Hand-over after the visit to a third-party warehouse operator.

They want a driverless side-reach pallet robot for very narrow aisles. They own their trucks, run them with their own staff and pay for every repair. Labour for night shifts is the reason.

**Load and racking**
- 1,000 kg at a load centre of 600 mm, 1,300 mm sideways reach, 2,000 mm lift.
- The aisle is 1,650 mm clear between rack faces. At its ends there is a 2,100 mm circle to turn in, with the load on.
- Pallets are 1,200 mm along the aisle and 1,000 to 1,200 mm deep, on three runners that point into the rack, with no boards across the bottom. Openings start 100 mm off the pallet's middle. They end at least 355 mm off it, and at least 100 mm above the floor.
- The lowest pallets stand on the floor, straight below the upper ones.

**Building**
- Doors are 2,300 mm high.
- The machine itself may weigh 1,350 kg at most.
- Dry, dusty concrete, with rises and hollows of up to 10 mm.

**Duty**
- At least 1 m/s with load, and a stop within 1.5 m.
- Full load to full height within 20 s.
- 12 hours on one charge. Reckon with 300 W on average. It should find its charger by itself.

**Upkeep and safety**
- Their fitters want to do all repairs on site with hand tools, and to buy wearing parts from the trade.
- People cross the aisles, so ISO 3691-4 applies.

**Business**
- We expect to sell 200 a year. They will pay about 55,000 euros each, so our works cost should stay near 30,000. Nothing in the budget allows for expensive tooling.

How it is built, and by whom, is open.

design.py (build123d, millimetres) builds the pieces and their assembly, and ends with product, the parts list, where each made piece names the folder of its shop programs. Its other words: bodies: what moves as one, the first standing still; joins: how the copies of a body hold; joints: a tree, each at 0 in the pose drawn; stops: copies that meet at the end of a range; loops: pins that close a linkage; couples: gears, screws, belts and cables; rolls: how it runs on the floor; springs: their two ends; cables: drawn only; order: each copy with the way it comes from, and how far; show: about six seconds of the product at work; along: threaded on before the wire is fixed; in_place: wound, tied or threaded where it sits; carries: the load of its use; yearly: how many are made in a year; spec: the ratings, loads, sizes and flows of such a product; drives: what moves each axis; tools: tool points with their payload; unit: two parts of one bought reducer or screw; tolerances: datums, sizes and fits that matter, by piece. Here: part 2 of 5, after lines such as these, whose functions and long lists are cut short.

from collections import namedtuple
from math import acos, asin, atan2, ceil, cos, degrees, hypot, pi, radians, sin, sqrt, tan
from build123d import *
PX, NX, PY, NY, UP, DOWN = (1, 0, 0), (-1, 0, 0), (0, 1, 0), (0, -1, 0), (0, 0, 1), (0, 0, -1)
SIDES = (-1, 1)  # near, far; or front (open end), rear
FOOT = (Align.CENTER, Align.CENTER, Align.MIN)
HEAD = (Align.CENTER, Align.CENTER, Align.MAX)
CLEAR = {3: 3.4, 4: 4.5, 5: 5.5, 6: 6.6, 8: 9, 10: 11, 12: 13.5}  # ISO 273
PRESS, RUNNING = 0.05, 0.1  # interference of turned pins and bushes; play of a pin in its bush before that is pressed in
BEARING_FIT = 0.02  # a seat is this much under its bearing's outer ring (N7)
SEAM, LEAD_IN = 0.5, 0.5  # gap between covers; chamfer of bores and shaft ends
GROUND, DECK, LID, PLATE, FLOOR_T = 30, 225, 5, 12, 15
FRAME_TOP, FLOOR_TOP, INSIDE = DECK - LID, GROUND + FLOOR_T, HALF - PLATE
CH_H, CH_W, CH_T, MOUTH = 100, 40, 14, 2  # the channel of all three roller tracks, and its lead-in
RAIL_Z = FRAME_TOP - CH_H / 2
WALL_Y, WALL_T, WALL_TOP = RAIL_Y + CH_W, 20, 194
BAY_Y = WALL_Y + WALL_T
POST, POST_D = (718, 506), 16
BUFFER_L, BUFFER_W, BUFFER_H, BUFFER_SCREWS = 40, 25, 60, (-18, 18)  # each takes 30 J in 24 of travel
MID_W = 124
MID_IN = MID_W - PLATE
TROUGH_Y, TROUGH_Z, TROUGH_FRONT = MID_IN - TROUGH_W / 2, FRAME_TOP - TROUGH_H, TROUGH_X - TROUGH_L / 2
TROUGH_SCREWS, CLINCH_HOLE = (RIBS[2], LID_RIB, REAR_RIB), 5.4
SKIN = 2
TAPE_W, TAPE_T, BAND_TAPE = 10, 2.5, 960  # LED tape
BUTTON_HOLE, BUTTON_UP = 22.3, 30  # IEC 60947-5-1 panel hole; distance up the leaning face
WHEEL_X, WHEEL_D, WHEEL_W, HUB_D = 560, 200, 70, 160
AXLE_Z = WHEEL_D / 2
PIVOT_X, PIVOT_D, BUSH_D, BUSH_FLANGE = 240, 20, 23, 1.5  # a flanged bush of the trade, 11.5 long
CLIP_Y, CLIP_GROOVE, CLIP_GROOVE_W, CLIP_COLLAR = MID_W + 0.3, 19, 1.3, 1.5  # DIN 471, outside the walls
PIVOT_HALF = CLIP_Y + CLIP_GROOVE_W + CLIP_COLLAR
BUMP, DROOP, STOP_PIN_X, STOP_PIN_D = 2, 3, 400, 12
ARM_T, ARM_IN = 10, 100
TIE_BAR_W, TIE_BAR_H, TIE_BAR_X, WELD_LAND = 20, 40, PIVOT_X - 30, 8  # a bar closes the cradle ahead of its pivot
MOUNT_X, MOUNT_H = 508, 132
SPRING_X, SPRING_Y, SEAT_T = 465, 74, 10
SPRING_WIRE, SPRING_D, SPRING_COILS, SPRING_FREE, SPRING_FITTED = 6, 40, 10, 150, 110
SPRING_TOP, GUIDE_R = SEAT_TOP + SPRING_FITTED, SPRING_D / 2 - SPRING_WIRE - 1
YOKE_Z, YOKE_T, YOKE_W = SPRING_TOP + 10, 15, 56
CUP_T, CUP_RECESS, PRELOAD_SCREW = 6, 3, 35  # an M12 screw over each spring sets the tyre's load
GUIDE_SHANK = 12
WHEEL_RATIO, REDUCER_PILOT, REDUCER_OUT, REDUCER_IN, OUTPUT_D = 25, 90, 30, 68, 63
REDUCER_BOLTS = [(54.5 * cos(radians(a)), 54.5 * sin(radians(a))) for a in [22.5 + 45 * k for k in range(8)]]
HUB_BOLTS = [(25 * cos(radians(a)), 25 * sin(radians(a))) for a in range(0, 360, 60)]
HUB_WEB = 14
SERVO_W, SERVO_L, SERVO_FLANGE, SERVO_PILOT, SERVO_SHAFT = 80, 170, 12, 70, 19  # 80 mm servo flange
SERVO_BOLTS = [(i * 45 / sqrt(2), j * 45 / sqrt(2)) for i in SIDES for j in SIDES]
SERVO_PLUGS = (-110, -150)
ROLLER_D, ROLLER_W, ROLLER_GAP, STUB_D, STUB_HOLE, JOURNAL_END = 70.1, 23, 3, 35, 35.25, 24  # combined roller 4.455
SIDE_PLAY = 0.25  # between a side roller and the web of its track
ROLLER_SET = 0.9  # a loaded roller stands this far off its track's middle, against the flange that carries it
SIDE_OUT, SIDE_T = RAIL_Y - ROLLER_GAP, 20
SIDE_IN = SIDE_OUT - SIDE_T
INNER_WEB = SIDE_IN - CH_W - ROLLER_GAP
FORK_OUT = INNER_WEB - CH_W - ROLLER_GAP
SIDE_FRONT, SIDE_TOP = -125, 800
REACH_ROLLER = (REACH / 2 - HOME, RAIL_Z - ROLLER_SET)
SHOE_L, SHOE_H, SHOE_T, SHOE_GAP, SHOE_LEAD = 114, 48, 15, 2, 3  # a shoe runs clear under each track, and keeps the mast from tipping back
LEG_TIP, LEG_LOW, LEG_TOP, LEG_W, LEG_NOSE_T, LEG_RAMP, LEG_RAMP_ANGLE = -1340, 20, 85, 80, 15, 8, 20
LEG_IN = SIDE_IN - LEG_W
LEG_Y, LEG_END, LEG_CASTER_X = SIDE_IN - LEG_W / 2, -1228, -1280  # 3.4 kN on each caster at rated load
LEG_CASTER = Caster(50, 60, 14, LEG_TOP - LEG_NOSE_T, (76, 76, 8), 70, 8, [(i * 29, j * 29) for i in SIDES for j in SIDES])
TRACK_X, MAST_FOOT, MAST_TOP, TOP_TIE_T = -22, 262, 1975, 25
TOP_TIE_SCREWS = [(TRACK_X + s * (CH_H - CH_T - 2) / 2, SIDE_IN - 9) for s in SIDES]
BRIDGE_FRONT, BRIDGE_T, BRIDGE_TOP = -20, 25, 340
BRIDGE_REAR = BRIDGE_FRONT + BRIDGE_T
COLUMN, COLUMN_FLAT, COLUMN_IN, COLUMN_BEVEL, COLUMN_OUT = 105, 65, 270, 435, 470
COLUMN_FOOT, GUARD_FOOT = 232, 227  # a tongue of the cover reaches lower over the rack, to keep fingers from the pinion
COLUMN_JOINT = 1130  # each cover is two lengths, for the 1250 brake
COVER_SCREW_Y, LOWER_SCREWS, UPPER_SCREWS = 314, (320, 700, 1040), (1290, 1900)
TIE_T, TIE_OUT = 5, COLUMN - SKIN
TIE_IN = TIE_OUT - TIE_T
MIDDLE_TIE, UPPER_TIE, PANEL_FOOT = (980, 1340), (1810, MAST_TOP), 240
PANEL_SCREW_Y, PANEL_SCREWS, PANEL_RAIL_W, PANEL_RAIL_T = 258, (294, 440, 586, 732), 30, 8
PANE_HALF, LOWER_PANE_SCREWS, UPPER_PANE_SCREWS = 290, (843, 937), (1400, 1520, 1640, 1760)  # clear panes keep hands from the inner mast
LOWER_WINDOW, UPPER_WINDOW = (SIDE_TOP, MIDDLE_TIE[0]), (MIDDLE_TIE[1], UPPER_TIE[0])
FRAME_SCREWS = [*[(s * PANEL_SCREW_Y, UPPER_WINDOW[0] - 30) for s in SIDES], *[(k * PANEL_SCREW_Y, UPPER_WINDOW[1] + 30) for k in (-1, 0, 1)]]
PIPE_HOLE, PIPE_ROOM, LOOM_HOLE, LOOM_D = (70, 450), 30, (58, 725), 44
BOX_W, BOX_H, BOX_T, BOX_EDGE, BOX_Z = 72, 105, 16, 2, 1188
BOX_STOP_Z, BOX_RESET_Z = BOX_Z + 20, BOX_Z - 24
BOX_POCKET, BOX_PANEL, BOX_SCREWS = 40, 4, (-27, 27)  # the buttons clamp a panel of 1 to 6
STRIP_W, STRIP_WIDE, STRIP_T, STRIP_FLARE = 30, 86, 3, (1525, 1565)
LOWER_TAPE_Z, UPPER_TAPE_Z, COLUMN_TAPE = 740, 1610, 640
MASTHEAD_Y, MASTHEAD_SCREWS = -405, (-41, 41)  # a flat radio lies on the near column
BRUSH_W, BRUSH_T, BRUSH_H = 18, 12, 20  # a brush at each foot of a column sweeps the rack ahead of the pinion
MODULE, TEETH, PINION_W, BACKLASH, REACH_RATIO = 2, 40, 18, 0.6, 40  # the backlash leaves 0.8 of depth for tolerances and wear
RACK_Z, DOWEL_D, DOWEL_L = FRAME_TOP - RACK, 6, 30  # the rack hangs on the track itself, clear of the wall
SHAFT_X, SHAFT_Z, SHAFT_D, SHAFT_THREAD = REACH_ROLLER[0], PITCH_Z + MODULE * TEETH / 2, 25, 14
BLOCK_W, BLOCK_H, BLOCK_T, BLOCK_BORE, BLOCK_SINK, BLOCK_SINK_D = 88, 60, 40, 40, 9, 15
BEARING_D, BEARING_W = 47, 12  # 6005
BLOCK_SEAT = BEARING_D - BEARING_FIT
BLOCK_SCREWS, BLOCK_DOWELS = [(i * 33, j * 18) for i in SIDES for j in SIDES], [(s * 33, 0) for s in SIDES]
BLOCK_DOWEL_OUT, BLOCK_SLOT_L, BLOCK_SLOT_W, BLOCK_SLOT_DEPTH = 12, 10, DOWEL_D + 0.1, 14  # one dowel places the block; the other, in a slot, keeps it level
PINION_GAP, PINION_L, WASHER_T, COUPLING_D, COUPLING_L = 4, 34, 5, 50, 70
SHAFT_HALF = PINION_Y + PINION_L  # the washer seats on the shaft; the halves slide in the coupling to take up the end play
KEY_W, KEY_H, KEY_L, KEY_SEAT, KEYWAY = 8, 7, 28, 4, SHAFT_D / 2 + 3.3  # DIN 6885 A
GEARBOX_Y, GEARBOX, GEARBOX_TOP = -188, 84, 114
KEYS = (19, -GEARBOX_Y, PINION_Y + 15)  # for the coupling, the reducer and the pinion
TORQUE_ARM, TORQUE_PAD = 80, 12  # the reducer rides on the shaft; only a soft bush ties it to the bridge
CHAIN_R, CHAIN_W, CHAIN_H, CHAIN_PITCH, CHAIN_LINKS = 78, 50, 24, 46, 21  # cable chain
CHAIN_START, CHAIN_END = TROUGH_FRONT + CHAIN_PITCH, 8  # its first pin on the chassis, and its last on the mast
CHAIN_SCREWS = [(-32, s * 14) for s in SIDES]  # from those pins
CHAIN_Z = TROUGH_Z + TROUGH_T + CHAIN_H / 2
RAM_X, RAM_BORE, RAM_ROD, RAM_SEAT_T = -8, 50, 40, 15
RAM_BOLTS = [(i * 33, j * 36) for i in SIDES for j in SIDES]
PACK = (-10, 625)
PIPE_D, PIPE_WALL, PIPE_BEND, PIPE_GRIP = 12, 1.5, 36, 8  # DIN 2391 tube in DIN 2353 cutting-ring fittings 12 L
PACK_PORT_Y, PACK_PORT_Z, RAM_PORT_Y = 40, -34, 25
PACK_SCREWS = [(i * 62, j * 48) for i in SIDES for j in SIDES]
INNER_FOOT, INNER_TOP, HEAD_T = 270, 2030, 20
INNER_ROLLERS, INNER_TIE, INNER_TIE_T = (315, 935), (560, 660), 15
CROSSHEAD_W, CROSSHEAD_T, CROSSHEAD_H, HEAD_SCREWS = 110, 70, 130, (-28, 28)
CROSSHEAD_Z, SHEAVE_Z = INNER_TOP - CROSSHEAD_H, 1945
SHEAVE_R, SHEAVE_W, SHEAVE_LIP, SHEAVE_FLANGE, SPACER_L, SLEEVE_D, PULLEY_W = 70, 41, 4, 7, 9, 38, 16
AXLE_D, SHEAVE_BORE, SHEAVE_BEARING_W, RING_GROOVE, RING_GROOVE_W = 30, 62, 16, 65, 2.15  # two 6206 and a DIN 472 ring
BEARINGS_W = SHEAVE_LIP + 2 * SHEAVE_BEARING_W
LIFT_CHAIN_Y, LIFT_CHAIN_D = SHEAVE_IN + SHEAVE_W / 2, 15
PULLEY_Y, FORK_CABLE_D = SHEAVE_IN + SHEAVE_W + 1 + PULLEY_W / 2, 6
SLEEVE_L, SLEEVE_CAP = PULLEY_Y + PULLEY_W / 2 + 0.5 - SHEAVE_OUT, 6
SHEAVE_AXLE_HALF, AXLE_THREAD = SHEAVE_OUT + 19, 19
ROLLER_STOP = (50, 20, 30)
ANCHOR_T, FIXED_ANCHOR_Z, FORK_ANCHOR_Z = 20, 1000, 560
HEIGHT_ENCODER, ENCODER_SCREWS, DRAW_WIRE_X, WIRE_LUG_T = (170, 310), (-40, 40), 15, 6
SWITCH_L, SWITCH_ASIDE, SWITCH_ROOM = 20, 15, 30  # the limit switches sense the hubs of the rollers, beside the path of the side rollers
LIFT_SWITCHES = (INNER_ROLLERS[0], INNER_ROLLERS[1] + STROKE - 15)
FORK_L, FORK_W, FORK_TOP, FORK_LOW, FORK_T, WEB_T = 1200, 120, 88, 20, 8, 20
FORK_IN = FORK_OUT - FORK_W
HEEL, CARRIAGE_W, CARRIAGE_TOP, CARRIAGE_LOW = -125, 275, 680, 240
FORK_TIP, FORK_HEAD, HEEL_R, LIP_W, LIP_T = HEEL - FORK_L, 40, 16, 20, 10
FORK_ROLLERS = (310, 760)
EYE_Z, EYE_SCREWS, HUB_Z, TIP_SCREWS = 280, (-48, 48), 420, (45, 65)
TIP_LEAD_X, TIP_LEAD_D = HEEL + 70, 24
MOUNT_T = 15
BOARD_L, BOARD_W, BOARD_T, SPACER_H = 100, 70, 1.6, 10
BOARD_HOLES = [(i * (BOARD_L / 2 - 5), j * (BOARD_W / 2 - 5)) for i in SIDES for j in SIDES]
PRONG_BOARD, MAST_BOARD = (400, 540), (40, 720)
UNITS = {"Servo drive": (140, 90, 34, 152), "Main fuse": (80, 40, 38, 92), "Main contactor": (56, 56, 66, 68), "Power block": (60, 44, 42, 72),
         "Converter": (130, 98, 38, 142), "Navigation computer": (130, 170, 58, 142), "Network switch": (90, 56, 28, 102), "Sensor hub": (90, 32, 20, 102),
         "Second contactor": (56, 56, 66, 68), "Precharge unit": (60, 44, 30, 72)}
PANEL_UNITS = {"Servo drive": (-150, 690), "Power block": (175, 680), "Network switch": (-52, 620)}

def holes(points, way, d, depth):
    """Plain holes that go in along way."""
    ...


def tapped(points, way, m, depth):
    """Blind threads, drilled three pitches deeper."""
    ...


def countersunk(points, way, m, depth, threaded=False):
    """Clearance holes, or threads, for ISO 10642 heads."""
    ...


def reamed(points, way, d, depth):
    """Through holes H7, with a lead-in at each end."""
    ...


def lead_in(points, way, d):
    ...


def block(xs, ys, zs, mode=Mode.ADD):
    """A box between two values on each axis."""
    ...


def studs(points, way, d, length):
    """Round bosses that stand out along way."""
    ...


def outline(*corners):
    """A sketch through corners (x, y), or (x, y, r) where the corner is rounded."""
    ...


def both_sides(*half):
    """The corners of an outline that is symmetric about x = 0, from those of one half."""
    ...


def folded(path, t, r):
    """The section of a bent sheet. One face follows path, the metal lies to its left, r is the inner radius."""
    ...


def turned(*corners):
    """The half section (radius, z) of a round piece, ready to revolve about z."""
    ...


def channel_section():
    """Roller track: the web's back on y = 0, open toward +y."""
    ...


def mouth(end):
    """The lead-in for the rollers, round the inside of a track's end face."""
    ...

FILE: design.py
def make_cradle_arm():
    nose, high, end, play = TIE_BAR_X - TIE_BAR_W / 2 - WELD_LAND, TIE_BAR_H / 2 + WELD_LAND, MOUNT_X + PLATE, 1
    below, above = [(STOP_PIN_X - PIVOT_X) * sin(radians(swing)) for swing in (BUMP, DROOP)]
    with BuildPart() as p:
        side = outline((nose, AXLE_Z - high, WELD_LAND), (SPRING_X - 40, GROUND), (end, GROUND), (end, AXLE_Z + 45), (SPRING_X - 40, AXLE_Z + 45), (nose, AXLE_Z + high, WELD_LAND))
        extrude(Plane.XZ * side, ARM_T / 2, both=True)
        reamed([(PIVOT_X, -ARM_T / 2, AXLE_Z)], PY, BUSH_D, ARM_T)
        with BuildSketch(Plane.XZ), Locations((STOP_PIN_X, AXLE_Z + (above - below) / 2)):
            SlotOverall(STOP_PIN_D + above + below, STOP_PIN_D + play, rotation=90)
        extrude(amount=ARM_T, both=True, mode=Mode.SUBTRACT)
    return p.part


def make_cradle_tie():
    """It is welded all round between the arms, so that both share the tyre's pull."""
    with BuildPart() as p:
        Box(TIE_BAR_W, 2 * ARM_IN, TIE_BAR_H)
    return p.part


def make_spring_seat():
    with BuildPart() as p:
        Box(YOKE_W, 2 * ARM_IN, SEAT_T, align=FOOT)
        reamed([(0, s * SPRING_Y, 0) for s in SIDES], UP, GUIDE_SHANK, SEAT_T)
    return p.part


def make_spring_yoke():
    """It is welded between the walls."""
    with BuildPart() as p:
        Box(YOKE_W, 2 * MID_IN, YOKE_T, align=FOOT)
        holes([(0, s * SPRING_Y, 0) for s in SIDES], UP, 12, YOKE_T)  # M12
    return p.part


def make_spring_guide():
    shank, r = (GUIDE_SHANK + PRESS) / 2, GUIDE_R
    with BuildPart() as p:
        revolve(turned((0, -9.5), (shank - 0.5, -9.5), (shank, -8.5), (shank, 0), (r, 0), (r, 36), (r - 2, 40), (0, 40)), Axis.Z)
    return p.part


def make_spring_cup():
    """It stands on the spring at z = 0, and takes the tip of the preload screw."""
    r = SPRING_D / 2
    with BuildPart() as p:
        revolve(turned((0, -30), (GUIDE_R - 2, -30), (GUIDE_R, -26), (GUIDE_R, 0), (r, 0), (r, CUP_T), (0, CUP_T)), Axis.Z)
        holes([(0, 0, CUP_T)], DOWN, 12.5, CUP_RECESS)
    return p.part


def make_wheel_spring():
    with BuildPart() as p:
        Cylinder(SPRING_D / 2, SPRING_FITTED, align=FOOT)
        holes([(0, 0, 0)], UP, SPRING_D - 2 * SPRING_WIRE, SPRING_FITTED)
    return p.part


def make_pivot_pin():
    r, groove, flank = (PIVOT_D - RUNNING) / 2, CLIP_GROOVE / 2, CLIP_Y + CLIP_GROOVE_W
    half = [(r, CLIP_Y), (groove, CLIP_Y), (groove, flank), (r, flank), (r, PIVOT_HALF - LEAD_IN), (r - LEAD_IN, PIVOT_HALF), (0, PIVOT_HALF)]
    with BuildPart() as p:
        revolve(turned(*half, *[(x, -z) for x, z in reversed(half)]), Axis.Z)
    return p.part


def make_wheel_hub():
    """z = 0 is the face that lies on the reducer's output, in a 63 H7 pilot. The tyre's seat is knurled."""
    r, dish = HUB_D / 2, 66
    inner = WHEEL_X - WHEEL_W / 2 - MOUNT_X - REDUCER_OUT
    outer = inner + WHEEL_W
    with BuildPart() as p:
        revolve(turned((15, 0), (OUTPUT_D / 2, 0), (OUTPUT_D / 2, LEAD_IN - 3), (OUTPUT_D / 2 + LEAD_IN, -3), (dish, -3), (dish, inner), (r - 1, inner), (r, inner + 1), (r, outer - 1), (r - 1, outer),
                       (dish, outer), (dish, HUB_WEB), (15, HUB_WEB)), Axis.Z)
        holes([(x, y, 0) for x, y in HUB_BOLTS], UP, CLEAR[6], HUB_WEB)
    return p.part


# ---- Mast frame
def make_side_plate():
    """Foot of the mast and carrier of its roller. It laps the leg behind the heel of the forks."""
    near, low, high = -SIDE_T / 2, RAIL_Z - 52, RAIL_Z + 52
    with BuildPart() as p:
        side = outline((SIDE_FRONT, LEG_LOW), (BRIDGE_REAR, LEG_LOW), (BRIDGE_REAR, low, 8), (TIE_IN, low, 8), (TIE_IN, SIDE_TOP), (-95, SIDE_TOP, 10), (-95, high, 6), (SIDE_FRONT, high, 6))
        extrude(Plane.XZ * side, SIDE_T / 2, both=True)
        holes([(REACH_ROLLER[0], near, REACH_ROLLER[1])], PY, STUB_HOLE, SIDE_T)
        holes([(SHAFT_X, near, SHAFT_Z)], PY, 36, SIDE_T)
        holes([(TRACK_X - SWITCH_ASIDE, near, LIFT_SWITCHES[0])], PY, SWITCH_ROOM, SIDE_T)
        for (x, z), d in ((LOOM_HOLE, LOOM_D), (PIPE_HOLE, PIPE_ROOM)):
            holes([(x, near, z)], PY, d, SIDE_T)
        holes([(SHAFT_X + x, near, SHAFT_Z + z) for x, z in BLOCK_SCREWS] + [(PACK[0] + x, near, PACK[1] + z) for x, z in PACK_SCREWS], PY, 8, SIDE_T)
        reamed([(SHAFT_X + x, near, SHAFT_Z + z) for x, z in BLOCK_DOWELS], PY, DOWEL_D, SIDE_T)  # in a jig that is located in the roller's hole
    return p.part


def make_tilt_shoe():
    """Its top is z = 0. It is welded to the side plate at its ends and below, and its ramp leads under the track."""
    half = SHOE_L / 2
    with BuildPart() as p:
        extrude(Plane.XZ * outline((-half, -SHOE_H, 8), (half, -SHOE_H, 8), (half, -SHOE_LEAD), (half - 2 * SHOE_LEAD, 0), (-half, 0, SHOE_LEAD)), SHOE_T / 2, both=True)
    return p.part


def make_leg_bar():
    """One solid bar with no seam along it: 70 MPa at its root under rated load."""
    with BuildPart() as p:
        block((LEG_END, BRIDGE_FRONT), (-LEG_W / 2, LEG_W / 2), (LEG_LOW, LEG_TOP))
    return p.part


def make_leg_nose():
    """It is butt welded to the bar right through, and its ramp leads under a pallet's deck."""
    w, run = LEG_W / 2, LEG_RAMP / tan(radians(LEG_RAMP_ANGLE))
    with BuildPart() as p:
        extrude(outline((LEG_END, -w), (LEG_END, w), (LEG_TIP + 18, w, 8), (LEG_TIP, w - 18, 8), (LEG_TIP, 18 - w, 8), (LEG_TIP + 18, -w, 8)), LEG_NOSE_T, DOWN)
        extrude(Plane.XZ * outline((LEG_TIP, -LEG_RAMP), (LEG_TIP + run, 0), (LEG_TIP, 0)), w, both=True, mode=Mode.SUBTRACT)
        countersunk([(LEG_CASTER_X + x, y, 0) for x, y in LEG_CASTER.bolts], DOWN, LEG_CASTER.thread, LEG_NOSE_T)
    return p.part


def make_bridge():
    """It joins the legs over the middle prong, and carries the cylinder."""
    shoulder, arch = FORK_OUT - WEB_T - 8, MID_W + 11
    with BuildPart() as p:
        shape = outline(*both_sides((arch, COLUMN_FOOT, 10), (arch, 150, 10), (LEG_IN - 15, 130, 15), (LEG_IN - 15, LEG_LOW), (SIDE_IN, LEG_LOW), (SIDE_IN, MAST_FOOT), (shoulder, MAST_FOOT, 6), (shoulder, BRIDGE_TOP, 10)))
        extrude(Plane.YZ * shape, BRIDGE_T, PX)
        holes([(0, GEARBOX_Y, SHAFT_Z - TORQUE_ARM)], PX, 10, BRIDGE_T)
        tapped([(BRIDGE_T, HEIGHT_ENCODER[0] + y, HEIGHT_ENCODER[1]) for y in ENCODER_SCREWS], NX, 4, 9)
    return p.part


def make_cylinder_seat():
    with BuildPart() as p:
        extrude(outline((-56, -52, 6), (42, -52, 6), (42, 52, 6), (CHAIN_END - 2, 52, 6), (CHAIN_END - 2, MID_IN, 6), (-56, MID_IN, 6)), RAM_SEAT_T, UP)
        holes([(RAM_X + x, y, 0) for x, y in RAM_BOLTS], UP, 10, RAM_SEAT_T)
        holes([(CHAIN_END + x, TROUGH_Y + y, 0) for x, y in CHAIN_SCREWS], UP, 4, RAM_SEAT_T)
    return p.part


def make_outer_channel():
    height = MAST_TOP - MAST_FOOT
    with BuildPart() as p:
        extrude(channel_section(), height, UP)
        mouth(p.faces().sort_by(Axis.Z)[-1])
        tapped([(x - TRACK_X, SIDE_IN - y, height) for x, y in TOP_TIE_SCREWS], DOWN, 8, 18)
        holes([(-SWITCH_ASIDE, 0, z - MAST_FOOT) for z in LIFT_SWITCHES], PY, 12, CH_T)  # M12 x 1
    return p.part


def mast_tie(low, high):
    """A folded tie from one outer channel to the other, behind the inner mast."""
    w = SIDE_IN + TIE_T
    with BuildPart() as p:
        extrude(folded([(0, -w), (TIE_OUT, -w), (TIE_OUT, w), (0, w)], TIE_T, TIE_T), high - low, UP)
        holes([(TIE_OUT, s * COVER_SCREW_Y, z - low) for s in SIDES for z in LOWER_SCREWS + UPPER_SCREWS if low < z < high], NX, 5, TIE_T)
        holes([(TIE_OUT, y, z - low) for y, z in FRAME_SCREWS if low < z < high], NX, CLEAR[5], TIE_T)
    return p.part


def make_middle_tie():
    return mast_tie(*MIDDLE_TIE)


def make_upper_tie():
    return mast_tie(*UPPER_TIE)


def make_anchor_bar():
    """It is welded to the back and to both returns of the middle tie."""
    x, front, end = RAM_X + SHEAVE_R, TRACK_X + CH_H / 2 + INNER_TIE_T + 3, SIDE_IN
    with BuildPart() as p:
        extrude(outline((front, -end), (TIE_IN - 8, -end), (TIE_IN, 8 - end), (TIE_IN, end - 8), (TIE_IN - 8, end), (front, end)), ANCHOR_T, UP)
        holes([(x, s * LIFT_CHAIN_Y, 0) for s in SIDES], UP, CLEAR[12], ANCHOR_T)
        holes([(x, s * PULLEY_Y, 0) for s in SIDES], UP, 12, ANCHOR_T)  # M12 x 1.5, for the cable glands
    return p.part


def make_cover_post():
    height = TIE_OUT + TRACK_X - CH_H / 2
    with BuildPart() as p:
        Cylinder(POST_D / 2, height, align=FOOT)
        tapped([(0, 0, height)], DOWN, 5, 11)
    return p.part


def make_back_panel():
    a, b, top = TROUGH_Y - CHAIN_W / 2 - 5, TROUGH_Y + CHAIN_W / 2 + 5, CHAIN_Z + 2 * CHAIN_R + CHAIN_H
    with BuildPart() as p:
        shape = outline((-SIDE_OUT, PANEL_FOOT), (a, PANEL_FOOT), (a, top, 8), (b, top, 8), (b, PANEL_FOOT), (SIDE_OUT, PANEL_FOOT), (SIDE_OUT, SIDE_TOP), (-SIDE_OUT, SIDE_TOP))
        extrude(Plane.YZ * shape, TIE_T, PX)
        holes([(0, s * PANEL_SCREW_Y, z) for s in SIDES for z in PANEL_SCREWS], PX, CLEAR[5], TIE_T)
        holes([(0, s * COVER_SCREW_Y, z) for s in SIDES for z in LOWER_SCREWS[:2]], PX, 5, TIE_T)
        holes([(0, y, z + s * UNITS[name][3] / 2) for name, (y, z) in PANEL_UNITS.items() for s in SIDES], PX, 4, TIE_T)
        holes([(0, MAST_BOARD[0] + y, MAST_BOARD[1] + z) for y, z in BOARD_HOLES], PX, 3, TIE_T)
    return p.part


def make_panel_rail():
    """It stands behind the back panel and the lower pane, on two arms from the side plate."""
    a, b, foot = PANEL_SCREW_Y - PANEL_RAIL_W / 2, PANEL_SCREW_Y + PANEL_RAIL_W / 2, PANEL_SCREWS[0] - 24
    arms = [(SIDE_IN, foot), (SIDE_IN, foot + PANEL_RAIL_W), (b, foot + PANEL_RAIL_W, 6), (b, SIDE_TOP - PANEL_RAIL_W, 6), (SIDE_IN, SIDE_TOP - PANEL_RAIL_W), (SIDE_IN, SIDE_TOP)]
    with BuildPart() as p:
        extrude(Plane.YZ * outline((a, foot, 6), *arms, (b, SIDE_TOP, 6), (b, LOWER_WINDOW[1]), (a, LOWER_WINDOW[1])), PANEL_RAIL_T / 2, both=True)
        holes([(-PANEL_RAIL_T / 2, PANEL_SCREW_Y, z) for z in PANEL_SCREWS + LOWER_PANE_SCREWS], PX, 5, PANEL_RAIL_T)
    return p.part


def make_pane_frame():
    """It is screwed inside the middle and the upper tie, and backs the upper pane."""
    a, b, low, high = PANEL_SCREW_Y - PANEL_RAIL_W / 2, PANEL_SCREW_Y + PANEL_RAIL_W / 2, UPPER_WINDOW[0] - 45, UPPER_WINDOW[1] + 45
    with BuildPart() as p:
        extrude(Plane.YZ * outline(*both_sides((a, UPPER_WINDOW[1], 6), (a, low), (b, low), (b, high, 6))), PANEL_RAIL_T, PX)
        holes([(0, y, z) for y, z in FRAME_SCREWS] + [(0, s * PANEL_SCREW_Y, z) for s in SIDES for z in UPPER_PANE_SCREWS], PX, 5, PANEL_RAIL_T)
    return p.part


def pane_holes(window, screws):
    return [(s * PANEL_SCREW_Y, z - window[0]) for s in SIDES for z in screws]


def pane(window, screws):
    """A guard that lies flush in a window of the mast's back; y counts from the window's foot. The wide holes let it grow with heat."""
    with BuildPart() as p:
        block((-PANE_HALF, PANE_HALF), (1, window[1] - window[0] - 1), (0, TIE_T))
        holes([(x, y, 0) for x, y in pane_holes(window, screws)], UP, CLEAR[6], TIE_T)
    return p.part


def make_lower_pane():
    return pane(LOWER_WINDOW, LOWER_PANE_SCREWS)


def make_upper_pane():
    return pane(UPPER_WINDOW, UPPER_PANE_SCREWS)


def make_top_tie():
    rim, clear = COLUMN + 3, INNER_WEB + 4
    half = [(80, clear, 10), (-78, clear, 3), (-78, COLUMN_IN - 2, 3), (-rim, COLUMN_IN - 2, 3), (-rim, COLUMN_BEVEL + 2, 6), (-COLUMN_FLAT - 2, COLUMN_OUT + 4, 6), (COLUMN_FLAT + 2, COLUMN_OUT + 4, 6), (rim, COLUMN_BEVEL + 2, 6)]
    with BuildPart() as p:
        extrude(outline(*half, *[(x, -y, r) for x, y, r in reversed(half)]), TOP_TIE_T, UP)
        holes([(x, s * y, 0) for x, y in TOP_TIE_SCREWS for s in SIDES], UP, CLEAR[8], TOP_TIE_T)
        tapped([(x, MASTHEAD_Y, TOP_TIE_T) for x in MASTHEAD_SCREWS], DOWN, 4, 9)
        holes([(0, MASTHEAD_Y, 0)], UP, 28, TOP_TIE_T)
    return p.part


def column_cover(low, high, screws, tape_z):
    """A length of column cover, slotted for the LED tape."""
    with BuildPart() as p:
        extrude(Plane.XY.offset(low) * folded(both_sides((COLUMN, COLUMN_IN), (COLUMN, COLUMN_BEVEL), (COLUMN_FLAT, COLUMN_OUT)), SKIN, SKIN), high - low, UP)
        holes([(-COLUMN, COVER_SCREW_Y, z) for z in screws], PX, CLEAR[5], 2 * COLUMN)
        with BuildSketch(Plane.XZ.offset(-COLUMN_OUT)), Locations((0, tape_z)):
            RectangleRounded(TAPE_W + 4, COLUMN_TAPE + 20, 3)
        extrude(amount=SKIN, mode=Mode.SUBTRACT)
    return p.part


def make_lower_column_cover():
    with BuildPart() as p:
        add(column_cover(COLUMN_FOOT, COLUMN_JOINT, LOWER_SCREWS, LOWER_TAPE_Z))
        for s in SIDES:
            block((s * TIE_OUT, s * COLUMN), (WALL_Y - 2, BAY_Y + 2), (GUARD_FOOT, COLUMN_FOOT))
    return p.part


def make_upper_column_cover():
    with BuildPart() as p:
        add(column_cover(COLUMN_JOINT + SEAM, MAST_TOP - SEAM, UPPER_SCREWS, UPPER_TAPE_Z))
        holes([(0, COLUMN_OUT, z) for z in (BOX_STOP_Z, BOX_RESET_Z)], NY, BOX_POCKET, SKIN)
        holes([(x, COLUMN_OUT, BOX_Z) for x in BOX_SCREWS], NY, CLEAR[4], SKIN)
    return p.part


def make_lower_light_strip():
    with BuildPart() as p:
        block((-STRIP_W / 2, STRIP_W / 2), (0, STRIP_T), (COLUMN_FOOT + 2, COLUMN_JOINT))
    return p.part


def make_upper_light_strip():
    half = [(STRIP_W / 2, BOX_Z + BOX_H / 2 + SEAM), (STRIP_W / 2, STRIP_FLARE[0], 10), (STRIP_WIDE / 2, STRIP_FLARE[1], 10), (STRIP_WIDE / 2, MAST_TOP - SEAM)]
    with BuildPart() as p:
        extrude(Plane.XZ * outline(*both_sides(*half)), STRIP_T, PY)
    return p.part

def make_stop_box():
    with BuildPart() as p:
        with BuildSketch():
            RectangleRounded(BOX_W, BOX_H, 6)
        extrude(amount=BOX_T)
        chamfer(p.edges().group_by(Axis.Z)[-1], BOX_EDGE)
        holes([(0, z - BOX_Z, 0) for z in (BOX_STOP_Z, BOX_RESET_Z)], UP, BUTTON_HOLE, BOX_T)
        holes([(0, z - BOX_Z, 0) for z in (BOX_STOP_Z, BOX_RESET_Z)], UP, BOX_POCKET, BOX_T - BOX_PANEL)
        tapped([(x, 0, 0) for x in BOX_SCREWS], UP, 4, 10)
    return p.part


# ---- Reach drive
def make_half_shaft():
    with BuildPart() as p:
        with Locations((0, 0, 1)):
            Cylinder(SHAFT_D / 2, SHAFT_HALF - 1, align=FOOT)
        chamfer(p.edges().filter_by(GeomType.CIRCLE), LEAD_IN)
        with BuildSketch(Plane.YZ.offset(SHAFT_D / 2 - KEY_SEAT)), Locations(*[(0, z) for z in KEYS]):
            SlotOverall(KEY_L, KEY_W, rotation=90)
        extrude(amount=KEY_SEAT, mode=Mode.SUBTRACT)
        tapped([(0, 0, SHAFT_HALF)], DOWN, 8, SHAFT_THREAD)
    return p.part


def coupling_blank():
    r, outer, end = SHAFT_D / 2 + 0.01, COUPLING_D / 2, COUPLING_L / 2
    half = [(r, end - 0.5), (r + 0.5, end), (outer - 1, end), (outer, end - 1)]
    return turned(*half, *[(x, -z) for x, z in reversed(half)])


def make_shaft_coupling():
    with BuildPart() as p:
        revolve(coupling_blank(), Axis.Z)
        block((0, KEYWAY), (-KEY_W / 2, KEY_W / 2), (-COUPLING_L, COUPLING_L), Mode.SUBTRACT)
        holes([(0, COUPLING_D / 2, s * KEYS[0]) for s in SIDES], NY, 8, COUPLING_D / 2)
    return p.part


def make_pinion_spacer():
    with BuildPart() as p:
        Cylinder(16, PINION_GAP, align=FOOT)
        holes([(0, 0, 0)], UP, SHAFT_D + 0.3, PINION_GAP)
    return p.part


def gear_section():
    """Involute teeth of 20 degrees, one of them on +x."""
    pitch = MODULE * TEETH / 2
    base, root, tip = pitch * cos(radians(20)), pitch - 1.25 * MODULE, pitch + MODULE
    involute = lambda r: tan(acos(base / r)) - acos(base / r)
    half = lambda r: (pi * MODULE / 2 - BACKLASH / 2) / (2 * pitch) + involute(pitch) - involute(max(r, base))
    at = lambda r, a: (r * cos(a), r * sin(a))
    with BuildSketch() as s:
        with BuildLine():
            for k in range(TEETH):
                a, step = 2 * pi * k / TEETH, 2 * pi / TEETH
                for side in SIDES:
                    ThreePointArc(*[at(r, a + side * half(r)) for r in (root, pitch, tip)])
                ThreePointArc(at(tip, a - half(tip)), at(tip, a), at(tip, a + half(tip)))
                ThreePointArc(at(root, a + half(root)), at(root, a + step / 2), at(root, a + step - half(root)))
        make_face()
    return s.sketch


def pinion_blank():
    """The turned half section: the rim and the hub."""
    r, tip = SHAFT_D / 2 + 0.01, MODULE * (TEETH / 2 + 1)
    return turned((r + 0.5, 0), (tip, 0), (tip, PINION_W), (22, PINION_W), (22, PINION_L - 1), (21, PINION_L), (r, PINION_L), (r, 0.5))


def make_pinion():
    with BuildPart() as p:
        revolve(pinion_blank(), Axis.Z)
        extrude(gear_section(), PINION_L, UP, mode=Mode.INTERSECT)
        block((0, KEYWAY), (-KEY_W / 2, KEY_W / 2), (0, PINION_L), Mode.SUBTRACT)
    return p.part


def make_shaft_washer():
    with BuildPart() as p:
        revolve(turned((CLEAR[8] / 2, 0), (19, 0), (19, WASHER_T - 1), (18, WASHER_T), (CLEAR[8] / 2, WASHER_T)), Axis.Z)
    return p.part


def make_bearing_block():
    with BuildPart() as p:
        with BuildSketch():
            RectangleRounded(BLOCK_W, BLOCK_H, 8)
        extrude(amount=BLOCK_T)
        holes([(0, 0, BLOCK_T)], DOWN, BLOCK_SEAT, BEARING_W)
        lead_in([(0, 0, BLOCK_T)], DOWN, BLOCK_SEAT)
        holes([(0, 0, 0)], UP, BLOCK_BORE, BLOCK_T)
        holes([(x, y, 0) for x, y in BLOCK_SCREWS], UP, CLEAR[8], BLOCK_T)
        holes([(x, y, BLOCK_T) for x, y in BLOCK_SCREWS], DOWN, BLOCK_SINK_D, BLOCK_SINK)
        reamed([(*BLOCK_DOWELS[0], 0)], UP, DOWEL_D, BLOCK_T)
        with BuildSketch(), Locations(BLOCK_DOWELS[1]):
            SlotOverall(BLOCK_SLOT_L, BLOCK_SLOT_W)
        extrude(amount=BLOCK_SLOT_DEPTH, mode=Mode.SUBTRACT)
        chamfer(p.edges(Select.LAST).group_by(Axis.Z)[0], LEAD_IN)
    return p.part


# ---- Lift
def pipe_legs():
    """The straight lengths of the lift pipe: down from the pack, and across to the cylinder."""
    return PACK[1] + PACK_PORT_Z + PIPE_GRIP - PIPE_HOLE[1] - PIPE_BEND, SIDE_OUT + PACK_PORT_Y - RAM_PORT_Y + PIPE_GRIP - PIPE_BEND


def make_lift_pipe():
    """Its legs, carried on, would meet at the origin."""
    down, across = pipe_legs()
    with BuildPart() as p:
        with BuildLine(Plane.YZ):
            FilletPolyline((0, down + PIPE_BEND), (0, 0), (-across - PIPE_BEND, 0), radius=PIPE_BEND)
        with BuildSketch(Plane.XY.offset(down + PIPE_BEND)):
            Circle(PIPE_D / 2)
            Circle(PIPE_D / 2 - PIPE_WALL, mode=Mode.SUBTRACT)
        sweep()
    return p.part


def make_inner_channel():
    """The stubs of its rollers fill their holes, and are dressed flush with the web, where the carriage's side rollers run."""
    with BuildPart() as p:
        extrude(channel_section(), INNER_TOP - INNER_FOOT, UP)
        mouth(p.faces().sort_by(Axis.Z)[0])
        holes([(0, 0, z - INNER_FOOT) for z in INNER_ROLLERS], PY, STUB_HOLE, CH_T)
    return p.part


def make_inner_tie():
    with BuildPart() as p:
        block((0, INNER_TIE_T), (8 - INNER_WEB, INNER_WEB - 8), (0, INNER_TIE[1] - INNER_TIE[0]))
    return p.part


def make_head_plate():
    with BuildPart() as p:
        with BuildSketch():
            Rectangle(CH_H, 2 * INNER_WEB)
        extrude(amount=HEAD_T)
        countersunk([(RAM_X - TRACK_X, y, HEAD_T) for y in HEAD_SCREWS], DOWN, 10, HEAD_T)
    return p.part


def make_roller_stop():
    with BuildPart() as p:
        Box(*ROLLER_STOP, align=FOOT)
    return p.part


def make_crosshead():
    with BuildPart() as p:
        Box(CROSSHEAD_T, CROSSHEAD_W, CROSSHEAD_H, align=FOOT)
        reamed([(0, -CROSSHEAD_W / 2, SHEAVE_Z - CROSSHEAD_Z)], PY, AXLE_D, CROSSHEAD_W)
        holes([(0, 0, 0)], UP, 25, 22)  # for the rod's spigot
        lead_in([(0, 0, 0)], UP, 25)
        holes([(-CROSSHEAD_T / 2, 0, 10)], PX, 8, CROSSHEAD_T / 2)
        tapped([(0, y, CROSSHEAD_H) for y in HEAD_SCREWS], DOWN, 10, 23)
    return p.part


def make_sheave_axle():
    """Ground shafting, h6: 106 MPa at rated load."""
    r, end = AXLE_D / 2, SHEAVE_AXLE_HALF
    with BuildPart() as p:
        revolve(turned((0, -end), (r - 1, -end), (r, 1 - end), (r, end - 1), (r - 1, end), (0, end)), Axis.Z)
        for s in SIDES:
            tapped([(0, 0, s * end)], (0, 0, -s), 10, AXLE_THREAD)
    return p.part


def make_sheave():
    tread, w, f = SHEAVE_R - LIFT_CHAIN_D / 2, SHEAVE_W, SHEAVE_FLANGE
    r, a, b = (SHEAVE_BORE - BEARING_FIT) / 2, BEARINGS_W, BEARINGS_W + RING_GROOVE_W
    with BuildPart() as p:
        revolve(turned((r - 3, 0), (tread + 10, 0), (tread + 10, f), (tread, f), (tread, w - f), (tread + 10, w - f), (tread + 10, w), (r + LEAD_IN, w), (r, w - LEAD_IN),
                       (r, b), (RING_GROOVE / 2, b), (RING_GROOVE / 2, a), (r, a), (r, SHEAVE_LIP), (r - 3, SHEAVE_LIP)), Axis.Z)
    return p.part


def make_sheave_spacer():
    with BuildPart() as p:
        Cylinder(SLEEVE_D / 2, SPACER_L, align=FOOT)
        holes([(0, 0, 0)], UP, AXLE_D + 0.3, SPACER_L)
    return p.part


def make_pulley_sleeve():
    r, bore, top = SLEEVE_D / 2 - 0.1, AXLE_D / 2 + 0.15, SLEEVE_L + SLEEVE_CAP
    with BuildPart() as p:
        revolve(turned((bore, 0), (r - 0.5, 0), (r, 0.5), (r, SLEEVE_L), (24, SLEEVE_L), (24, top), (CLEAR[10] / 2, top), (CLEAR[10] / 2, SLEEVE_L - 2), (bore, SLEEVE_L - 2)), Axis.Z)
    return p.part


def make_cable_pulley():
    root, w, bore = SHEAVE_R - FORK_CABLE_D / 2, PULLEY_W / 2, SLEEVE_D / 2
    with BuildPart() as p:
        revolve(turned((bore, -w), (root + 9, -w), (root + 9, -4), (root, -4), (root, 4), (root + 9, 4), (root + 9, w), (bore + LEAD_IN, w), (bore, w - LEAD_IN)), Axis.Z)
    return p.part


# ---- Fork carriage
def fork_web(*upright):
    """An L-shaped web: the tapered blade, and the corners of its upright from the rear to the top. No seam crosses its rounded heel."""
    tip, front, rear = FORK_TIP + FORK_HEAD, HEEL + PLATE, BRIDGE_FRONT - 5
    return Plane.XZ * outline((tip, FORK_TOP), (tip, FORK_TOP - 30, 8), (HEEL - 300, FORK_LOW), (rear, FORK_LOW, 30), *upright, (front, CARRIAGE_TOP), (front, FORK_TOP, HEEL_R))


def make_outer_fork_web():
    rear, lug, top = BRIDGE_FRONT - 5, TRACK_X + 30, FORK_ROLLERS[1] + 30
    with BuildPart() as p:
        extrude(fork_web((rear, INNER_FOOT, 4), (lug, INNER_FOOT + 6, 8), (lug, top, 15), (TRACK_X - 30, top, 15)), WEB_T / 2, both=True)
        holes([(TRACK_X - s * ROLLER_SET, -WEB_T / 2, z) for s, z in zip(SIDES, FORK_ROLLERS)], PY, STUB_HOLE, WEB_T)
    return p.part


def make_inner_fork_web():
    rear = BRIDGE_FRONT - 5
    with BuildPart() as p:
        extrude(fork_web((rear, FORK_ANCHOR_Z + 40, 20), (rear - 45, CARRIAGE_TOP, 8)), WEB_T / 2, both=True)
        holes([(TIP_LEAD_X, -WEB_T / 2, HUB_Z)], PY, TIP_LEAD_D, WEB_T)
    return p.part


def make_fork_top():
    """It lies flush between the webs, and runs on past the heel; its head closes their tips."""
    w, stem, neck = FORK_W / 2, FORK_W / 2 - WEB_T, FORK_TIP + FORK_HEAD
    half = [(TIP_LEAD_X - 15, stem), (neck, stem), (neck, w), (FORK_TIP + 20, w, 10), (FORK_TIP, w - 20, 10)]
    with BuildPart() as p:
        extrude(outline(*half, *[(c[0], -c[1], *c[2:]) for c in reversed(half)]), FORK_T, DOWN)
        countersunk([(FORK_TIP + x, 0, 0) for x in TIP_SCREWS], DOWN, 4, FORK_T)
    return p.part


def make_carriage_plate():
    foot = FORK_TOP + HEEL_R + 8
    with BuildPart() as p:
        shape = outline(*both_sides((FORK_IN, CARRIAGE_LOW, 6), (FORK_IN, foot), (FORK_OUT, foot), (FORK_OUT, CARRIAGE_LOW, 6), (CARRIAGE_W, CARRIAGE_LOW + 20, 6), (CARRIAGE_W, CARRIAGE_TOP)))
        extrude(Plane.YZ * shape, PLATE, PX)
        with BuildSketch(Plane.YZ), Locations((0, EYE_Z)):
            SlotOverall(70, 24)
        extrude(amount=PLATE, mode=Mode.SUBTRACT)
        countersunk([(0, y, EYE_Z) for y in EYE_SCREWS], PX, 4, PLATE)
        tapped([(PLATE, s * UNITS["Sensor hub"][3] / 2, HUB_Z) for s in SIDES], NX, 4, 6.5)
    return p.part


def make_carriage_lip():
    with BuildPart() as p:
        Box(LIP_W, 2 * CARRIAGE_W, LIP_T, align=FOOT)
    return p.part


def make_fork_anchor_plate():
    x = RAM_X - SHEAVE_R
    with BuildPart() as p:
        block((HEEL + PLATE, x + 19), (-FORK_IN, FORK_IN), (0, ANCHOR_T))
        holes([(x, s * LIFT_CHAIN_Y, 0) for s in SIDES], UP, CLEAR[12], ANCHOR_T)
        holes([(x, s * PULLEY_Y, 0) for s in SIDES], UP, 12, ANCHOR_T)  # M12 x 1.5, for the cable glands
    return p.part


def make_wire_lug():
    """The draw wire hooks in it, so that the height read is that of the forks themselves."""
    web, y, end = FORK_IN + WEB_T, HEIGHT_ENCODER[0], DRAW_WIRE_X + 8
    with BuildPart() as p:
        extrude(outline((HEEL + 55, web), (BRIDGE_FRONT - 5, web), (end, y - 9, 4), (end, y + 9, 4), (HEEL + 55, y + 9, 4)), WIRE_LUG_T, UP)
        holes([(DRAW_WIRE_X, y, 0)], UP, 6, WIRE_LUG_T)
    return p.part


# ---- Standard parts
def socket(at, key, depth):
    """The hexagon socket in a screw's head."""
    with BuildSketch() as s:
        RegularPolygon(key / 2, 6, major_radius=False)
    extrude(Plane.XY.offset(at) * s.sketch, depth, DOWN, mode=Mode.SUBTRACT)


def shank(m, length):
    """The corners of a screw's tip."""
    return [(0, -length), (m / 2 - 0.5, -length), (m / 2, 0.5 - length)]


def cap_screw(m, length):
    head, key = {3: (5.5, 2.5), 4: (7, 3), 5: (8.5, 4), 6: (10, 5), 8: (13, 6), 10: (16, 8)}[m]
    with BuildPart() as p:
        revolve(turned(*shank(m, length), (m / 2, 0), (head / 2, 0), (head / 2, 0.9 * m), (head / 2 - 0.1 * m, m), (0, m)), Axis.Z)
        socket(m, key, 0.55 * m)
    return p.part


def sunk_screw(m, length):
    with BuildPart() as p:
        revolve(turned(*shank(m, length), (m / 2, -0.62 * m), (1.12 * m, 0), (0, 0)), Axis.Z)
        socket(0, {4: 2.5, 5: 3, 6: 4, 8: 5, 10: 6}[m], 0.44 * m)
    return p.part


def button_screw(m, length):
    with BuildPart() as p:
        revolve(turned(*shank(m, length), (m / 2, 0), (0.95 * m, 0), (0.95 * m, 0.1 * m), (0.8 * m, 0.33 * m), (0.4 * m, 0.55 * m), (0, 0.55 * m)), Axis.Z)
        socket(0.55 * m, {4: 2.5, 5: 3}[m], 0.33 * m)
    return p.part


def set_screw(m, length):
    with BuildPart() as p:
        revolve(turned(*shank(m, length), (m / 2, 0), (0, 0)), Axis.Z)
        socket(0, m / 2, 0.75 * m)
    return p.part


def hexagon(flats, low, high):
    """A hexagon along z."""
    with BuildSketch() as s:
        RegularPolygon(flats / 2, 6, major_radius=False)
    extrude(Plane.XY.offset(low) * s.sketch, high - low, UP)


def nut(m):
    flats, height = {4: (7, 3.2), 5: (8, 4.7), 8: (13, 6.8), 12: (18, 10.8), 22: (27, 5)}[m]
    with BuildPart() as p:
        hexagon(flats, 0, height)
        holes([(0, 0, 0)], UP, m, height)
    return p.part


def round_part(*corners):
    """A bought part that is round about z."""
    with BuildPart() as p:
        revolve(turned(*corners), Axis.Z)
    return p.part


def ring(bore, outside, width):
    return round_part((bore / 2, 0), (outside / 2, 0), (outside / 2, width), (bore / 2, width))


def clinch_nut():
    return round_part((2, -0.9), (CLINCH_HOLE / 2, -0.9), (CLINCH_HOLE / 2, 0), (3.95, 0), (3.95, 2), (2, 2))


def snap_bush(d, wall):
    """It lines a cable's hole: the flange lies on z = 0, and the barb catches behind the wall."""
    r, bore = d / 2, d / 2 - 1.2
    return round_part((bore, 1.5), (r + 2, 1.5), (r + 2, 0), (r, 0), (r, -wall), (r + 0.4, -wall), (r - 0.3, -wall - 2.5), (bore, -wall - 2.5))


def snap_ring():
    with BuildPart() as p:
        add(ring(SHEAVE_BORE - 6, RING_GROOVE - 0.1, 2))
        block((0, RING_GROOVE), (-5, 5), (0, 2), Mode.SUBTRACT)
    return p.part


def pivot_clip():
    with BuildPart() as p:
        add(ring(CLIP_GROOVE, CLIP_GROOVE + 6, 1.2))
        block((0, CLIP_GROOVE), (-1.5, 1.5), (0, 1.2), Mode.SUBTRACT)
    return p.part


def pivot_bush():
    """Its flange lies on z = 0, the outer face of the cradle's arm."""
    bore, r = PIVOT_D / 2, (BUSH_D + PRESS) / 2
    return round_part((bore, -ARM_T), (r - 0.5, -ARM_T), (r, 1 - ARM_T), (r, 0), (15, 0), (15, BUSH_FLANGE), (bore, BUSH_FLANGE))


def dowel():
    r = DOWEL_D / 2
    return round_part((0, 0), (r - 0.3, 0), (r, 1), (r, DOWEL_L - 1), (r - 0.3, DOWEL_L), (0, DOWEL_L))


def tie_mount():
    """A saddle for a cable tie, on a threaded bush."""
    with BuildPart() as p:
        Box(8, 16, 8, align=FOOT)
        holes([(0, 0, 0)], UP, 4, 8)
        for s in SIDES:
            block((-3, 3), (s * 4.5, s * 6.5), (2, 8), Mode.SUBTRACT)
    return p.part


def rack_brush():
    """Its back lies on x = 0, and its bristles end at the tips of the rack's teeth."""
    with BuildPart() as p:
        block((0, BRUSH_T), (-BRUSH_W / 2, BRUSH_W / 2), (GUARD_FOOT, GUARD_FOOT + BRUSH_H))
        block((1, 5), (-BRUSH_W / 2, BRUSH_W / 2), (FRAME_TOP + 0.3, GUARD_FOOT))
    return p.part


def shaft_key():
    with BuildPart() as p:
        with BuildSketch():
            SlotOverall(KEY_L, KEY_W, rotation=90)
        extrude(amount=KEY_H)
    return p.part


def board_spacer():
    with BuildPart() as p:
        hexagon(5.5, 0, SPACER_H)
        Cylinder(1.5, 5, align=HEAD)
        holes([(0, 0, SPACER_H)], DOWN, 3, 7)
    return p.part


def cable_gland():
    with BuildPart() as p:
        add(round_part((0, -8), (6, -8), (6, 17), (5, 20), (0, 20)))
        hexagon(15, 0, 4)
        hexagon(15, 7, 16)
        holes([(0, 0, -8)], UP, FORK_CABLE_D + 0.2, 28)
    return p.part


def buffer():
    """A block of cellular polyurethane on a tapped steel plate."""
    with BuildPart() as p:
        Box(BUFFER_H, BUFFER_W, BUFFER_L, align=FOOT)
        chamfer(p.edges().group_by(Axis.Z)[-1], 3)
        holes([(x, 0, 0) for x in BUFFER_SCREWS], UP, 6, 10)
    return p.part


def rubber_mount():
    return round_part((0, -10), (4, -10), (4, 0), (12.5, 0), (12.5, 2), (11, MOUNT_T / 2), (12.5, MOUNT_T - 2), (12.5, MOUNT_T), (4, MOUNT_T), (4, MOUNT_T + 13), (0, MOUNT_T + 13))


# ---- Bought wheels, rollers and drives
def caster_head(caster):
    length, width, t = caster.plate
    low, step, r = caster.height - t, caster.d / 16, caster.race / 2
    with BuildPart() as p:
        with BuildSketch(Plane.XY.offset(low)):
            RectangleRounded(length, width, t)
        extrude(amount=t)
        add(round_part((20.05, low - 2 * step + 0.05), (r, low - 2 * step + 0.05), (r, low), (30.05, low), (30.05, low - step - 0.05), (20.05, low - step - 0.05)))
        holes([(x, y, caster.height) for x, y in caster.bolts], DOWN, caster.thread, t)
    return p.part


def caster_fork(caster):
    d, trail, r = caster.d, caster.trail, caster.race / 2 - 2
    low, step, crown = caster.height - caster.plate[2], d / 16, 1.04 * d
    with BuildPart() as p:
        add(round_part((0, crown), (r, crown), (r, low - 2 * step), (20, low - 2 * step), (20, low - step), (30, low - step), (30, low - 0.1), (0, low - 0.1)))
        extrude(Plane.YZ * outline((-0.35 * d, crown), (trail - 0.22 * d, 0.28 * d, 0.16 * d), (trail + 0.22 * d, 0.28 * d, 0.16 * d), (0.4 * d, crown)), 0.12 * d, both=True)
        holes([(-d, trail, d / 2)], PX, 0.2 * d + 0.1, 2 * d)
    return p.part


def caster_wheels(caster):
    d, w = caster.d, caster.width / 2
    half = [(0, w - 0.02 * d), (0.3 * d, w - 0.02 * d), (0.32 * d, w), (d / 2, w, 4), (d / 2, 0.14 * d, 4), (0.2 * d, 0.14 * d), (0.2 * d, 0.12 * d + 0.05), (0.1 * d, 0.12 * d + 0.05)]
    return round_part(*half, *[(c[0], -c[1], *c[2:]) for c in reversed(half)])


def tyre():
    return round_part((HUB_D / 2 - PRESS, -WHEEL_W / 2), (WHEEL_D / 2, -WHEEL_W / 2, 6), (WHEEL_D / 2, WHEEL_W / 2, 6), (HUB_D / 2 - PRESS, WHEEL_W / 2))


def roller_stub():
    """The weld-in hub of a combined roller."""
    r = STUB_D / 2
    return round_part((0, -CH_T), (r, -CH_T), (r, 0), (24, 0), (24, 5), (20, 5), (20, JOURNAL_END), (0, JOURNAL_END))


def roller_cap():
    web = ROLLER_GAP + CH_W - CH_T
    return round_part((0, JOURNAL_END), (24, JOURNAL_END), (24, web - 1.5), (9, web - 1.5), (8, web - SIDE_PLAY), (0, web - SIDE_PLAY))


def roller_ring():
    a, b = ROLLER_GAP, ROLLER_GAP + ROLLER_W
    return round_part((24.05, a), (ROLLER_D / 2, a, 2), (ROLLER_D / 2, b, 2), (24.05, b), (24.05, JOURNAL_END - 0.05), (20.05, JOURNAL_END - 0.05), (20.05, 5.05), (24.05, 5.05))


def servo_flange(low, high, bolt):
    """A square 80 mm motor flange with its four holes."""
    with BuildSketch() as s:
        RectangleRounded(SERVO_W, SERVO_W, 4)
    extrude(Plane.XY.offset(low) * s.sketch, high - low, UP)
    holes([(x, y, low) for x, y in SERVO_BOLTS], UP, bolt, high - low)


def servo_case():
    """Flange at z = 0; then stator, brake and encoder cap. The power and encoder sockets stand on +y."""
    w = SERVO_W / 2
    with BuildPart() as p:
        servo_flange(-SERVO_FLANGE, 0, CLEAR[5])
        Cylinder(SERVO_PILOT / 2 - 0.01, 3, align=FOOT)
        for half, length in ((w, 95), (w - 1, 135), (w - 3, SERVO_L)):
            extrude(Plane.XY.offset(-SERVO_FLANGE) * outline(*both_sides((half - 24, -half), (half, 24 - half), (half, half - 24), (half - 24, half))), length - SERVO_FLANGE, DOWN)
        studs([(0, w - 4, z) for z in SERVO_PLUGS], PY, 20, 16)
        holes([(0, 0, 3)], DOWN, SERVO_SHAFT + 0.1, 153)
        holes([(0, 0, -19.95)], DOWN, 46, 70.1)
    return p.part


def servo_rotor():
    r = SERVO_SHAFT / 2
    with BuildPart() as p:
        add(round_part((0, -148), (r, -148), (r, -90), (22.5, -90), (22.5, -20), (r, -20), (r, 34), (r - 1, 35), (0, 35)))
        block((0, r + 2.5), (-3, 3), (8, 33))  # key, DIN 6885 6 x 6
    return p.part


def reducer_input(length):
    """Keyed hub and sun shaft; z = 0 is the motor's flange."""
    r = SERVO_SHAFT / 2
    with BuildPart() as p:
        add(round_part((r, 6), (16, 6), (16, 42), (6, 42), (6, length), (0, length), (0, 35), (r, 35)))
        block((0, r + 2.8), (-3, 3), (6, 35), Mode.SUBTRACT)
    return p.part


def input_room(face, way):
    """Pilot and room for the input hub, behind the face that takes the motor."""
    holes([(0, 0, face)], way, SERVO_PILOT, 3.5)
    holes([(0, 0, face)], way, 32.1, 42.05)
    holes([(0, 0, face)], way, 12.1, 58)


def wheel_reducer():
    with BuildPart() as p:
        r = REDUCER_PILOT / 2 - 0.01
        add(round_part((0, 18 - REDUCER_IN), (r, 18 - REDUCER_IN), (r, -8), (59, -8), (59, 0), (r, 0), (r, 23), (r - 1, 24), (30.05, 24), (30.05, 10.05), (36.05, 10.05), (36.05, -10.05), (0, -10.05)))
        servo_flange(-REDUCER_IN, 18 - REDUCER_IN, 5)
        input_room(-REDUCER_IN, UP)
        holes([(x, y, 0) for x, y in REDUCER_BOLTS], DOWN, 5, 8)
    return p.part


def wheel_reducer_output():
    with BuildPart() as p:
        add(round_part((0, -2), (6.05, -2), (6.05, -10), (36, -10), (36, 10), (30, 10), (30, 24.5), (OUTPUT_D / 2 - 0.01, 24.5), (OUTPUT_D / 2 - 0.01, REDUCER_OUT - 0.5), (OUTPUT_D / 2 - 0.5, REDUCER_OUT), (0, REDUCER_OUT)))
        holes([(x, y, REDUCER_OUT) for x, y in HUB_BOLTS], DOWN, 6, 14)
    return p.part


def reach_reducer():
    """Right-angle reducer: its hollow shaft lies along y through the origin, and the motor stands on top."""
    w, arm = GEARBOX / 2, BRIDGE_REAR + TORQUE_PAD - SHAFT_X
    with BuildPart() as p:
        Box(GEARBOX, GEARBOX, GEARBOX)
        fillet(p.edges().filter_by(Axis.Y), 8)
        block((arm, arm + TORQUE_PAD), (-25, 25), (-TORQUE_ARM - 25, 8 - w))
        Cylinder(38, GEARBOX_TOP - 18, align=FOOT)
        servo_flange(GEARBOX_TOP - 18, GEARBOX_TOP, 5)
        holes([(0, 0, GEARBOX_TOP - 10)], DOWN, 12.1, GEARBOX_TOP - 10)
        input_room(GEARBOX_TOP, DOWN)
        holes([(0, -w, 0)], PY, 40.1, GEARBOX)
        holes([(0, -12.05, 0)], PY, 72.1, 24.1)
        holes([(arm, 0, -TORQUE_ARM)], PX, 20, TORQUE_PAD)
    return p.part


def torque_bush():
    """Two polyurethane pads on a steel sleeve, one on each side of the reducer's torque arm, and their washer."""
    t = TORQUE_PAD
    return round_part((5.25, 0), (18, 0), (18, t), (10, t), (10, 2 * t), (18, 2 * t), (18, 3 * t + 2), (5.25, 3 * t + 2))


def reach_reducer_output():
    w, bore = GEARBOX / 2 + 2, SHAFT_D / 2 + 0.01
    with BuildPart() as p:
        add(round_part((bore, -w), (20, -w), (20, -12), (36, -12), (36, 12), (20, 12), (20, w), (bore, w)))
        block((0, KEYWAY), (-KEY_W / 2, KEY_W / 2), (-w, w), Mode.SUBTRACT)
    return p.part


def chain_cheeks(pin, to, outer):
    """Both cheeks round one pin of the cable chain: the outer ones have its eyes, the inner ones its studs."""
    y, t = (CHAIN_W / 2 - 3, 3) if outer else (CHAIN_W / 2 - 6, 2.9)
    for s in SIDES:
        studs([(pin, s * y, 0)], (0, s, 0), CHAIN_H, t)
        block((pin, to), (s * y, s * (y + t)), (-CHAIN_H / 2, CHAIN_H / 2))
        if outer:
            holes([(pin, s * y, 0)], (0, s, 0), 8.1, t)
        else:
            studs([(pin, s * y, 0)], (0, s, 0), 8, 6)


def chain_link():
    middle = CHAIN_PITCH / 2
    with BuildPart() as p:
        block((middle - 5, middle + 5), (-CHAIN_W / 2, CHAIN_W / 2), (-CHAIN_H / 2, CHAIN_H / 2))
        block((0, CHAIN_PITCH), (6 - CHAIN_W / 2, CHAIN_W / 2 - 6), (3 - CHAIN_H / 2, CHAIN_H / 2 - 3), Mode.SUBTRACT)
        chain_cheeks(0, middle, False)
        chain_cheeks(CHAIN_PITCH, middle, True)
    return p.part
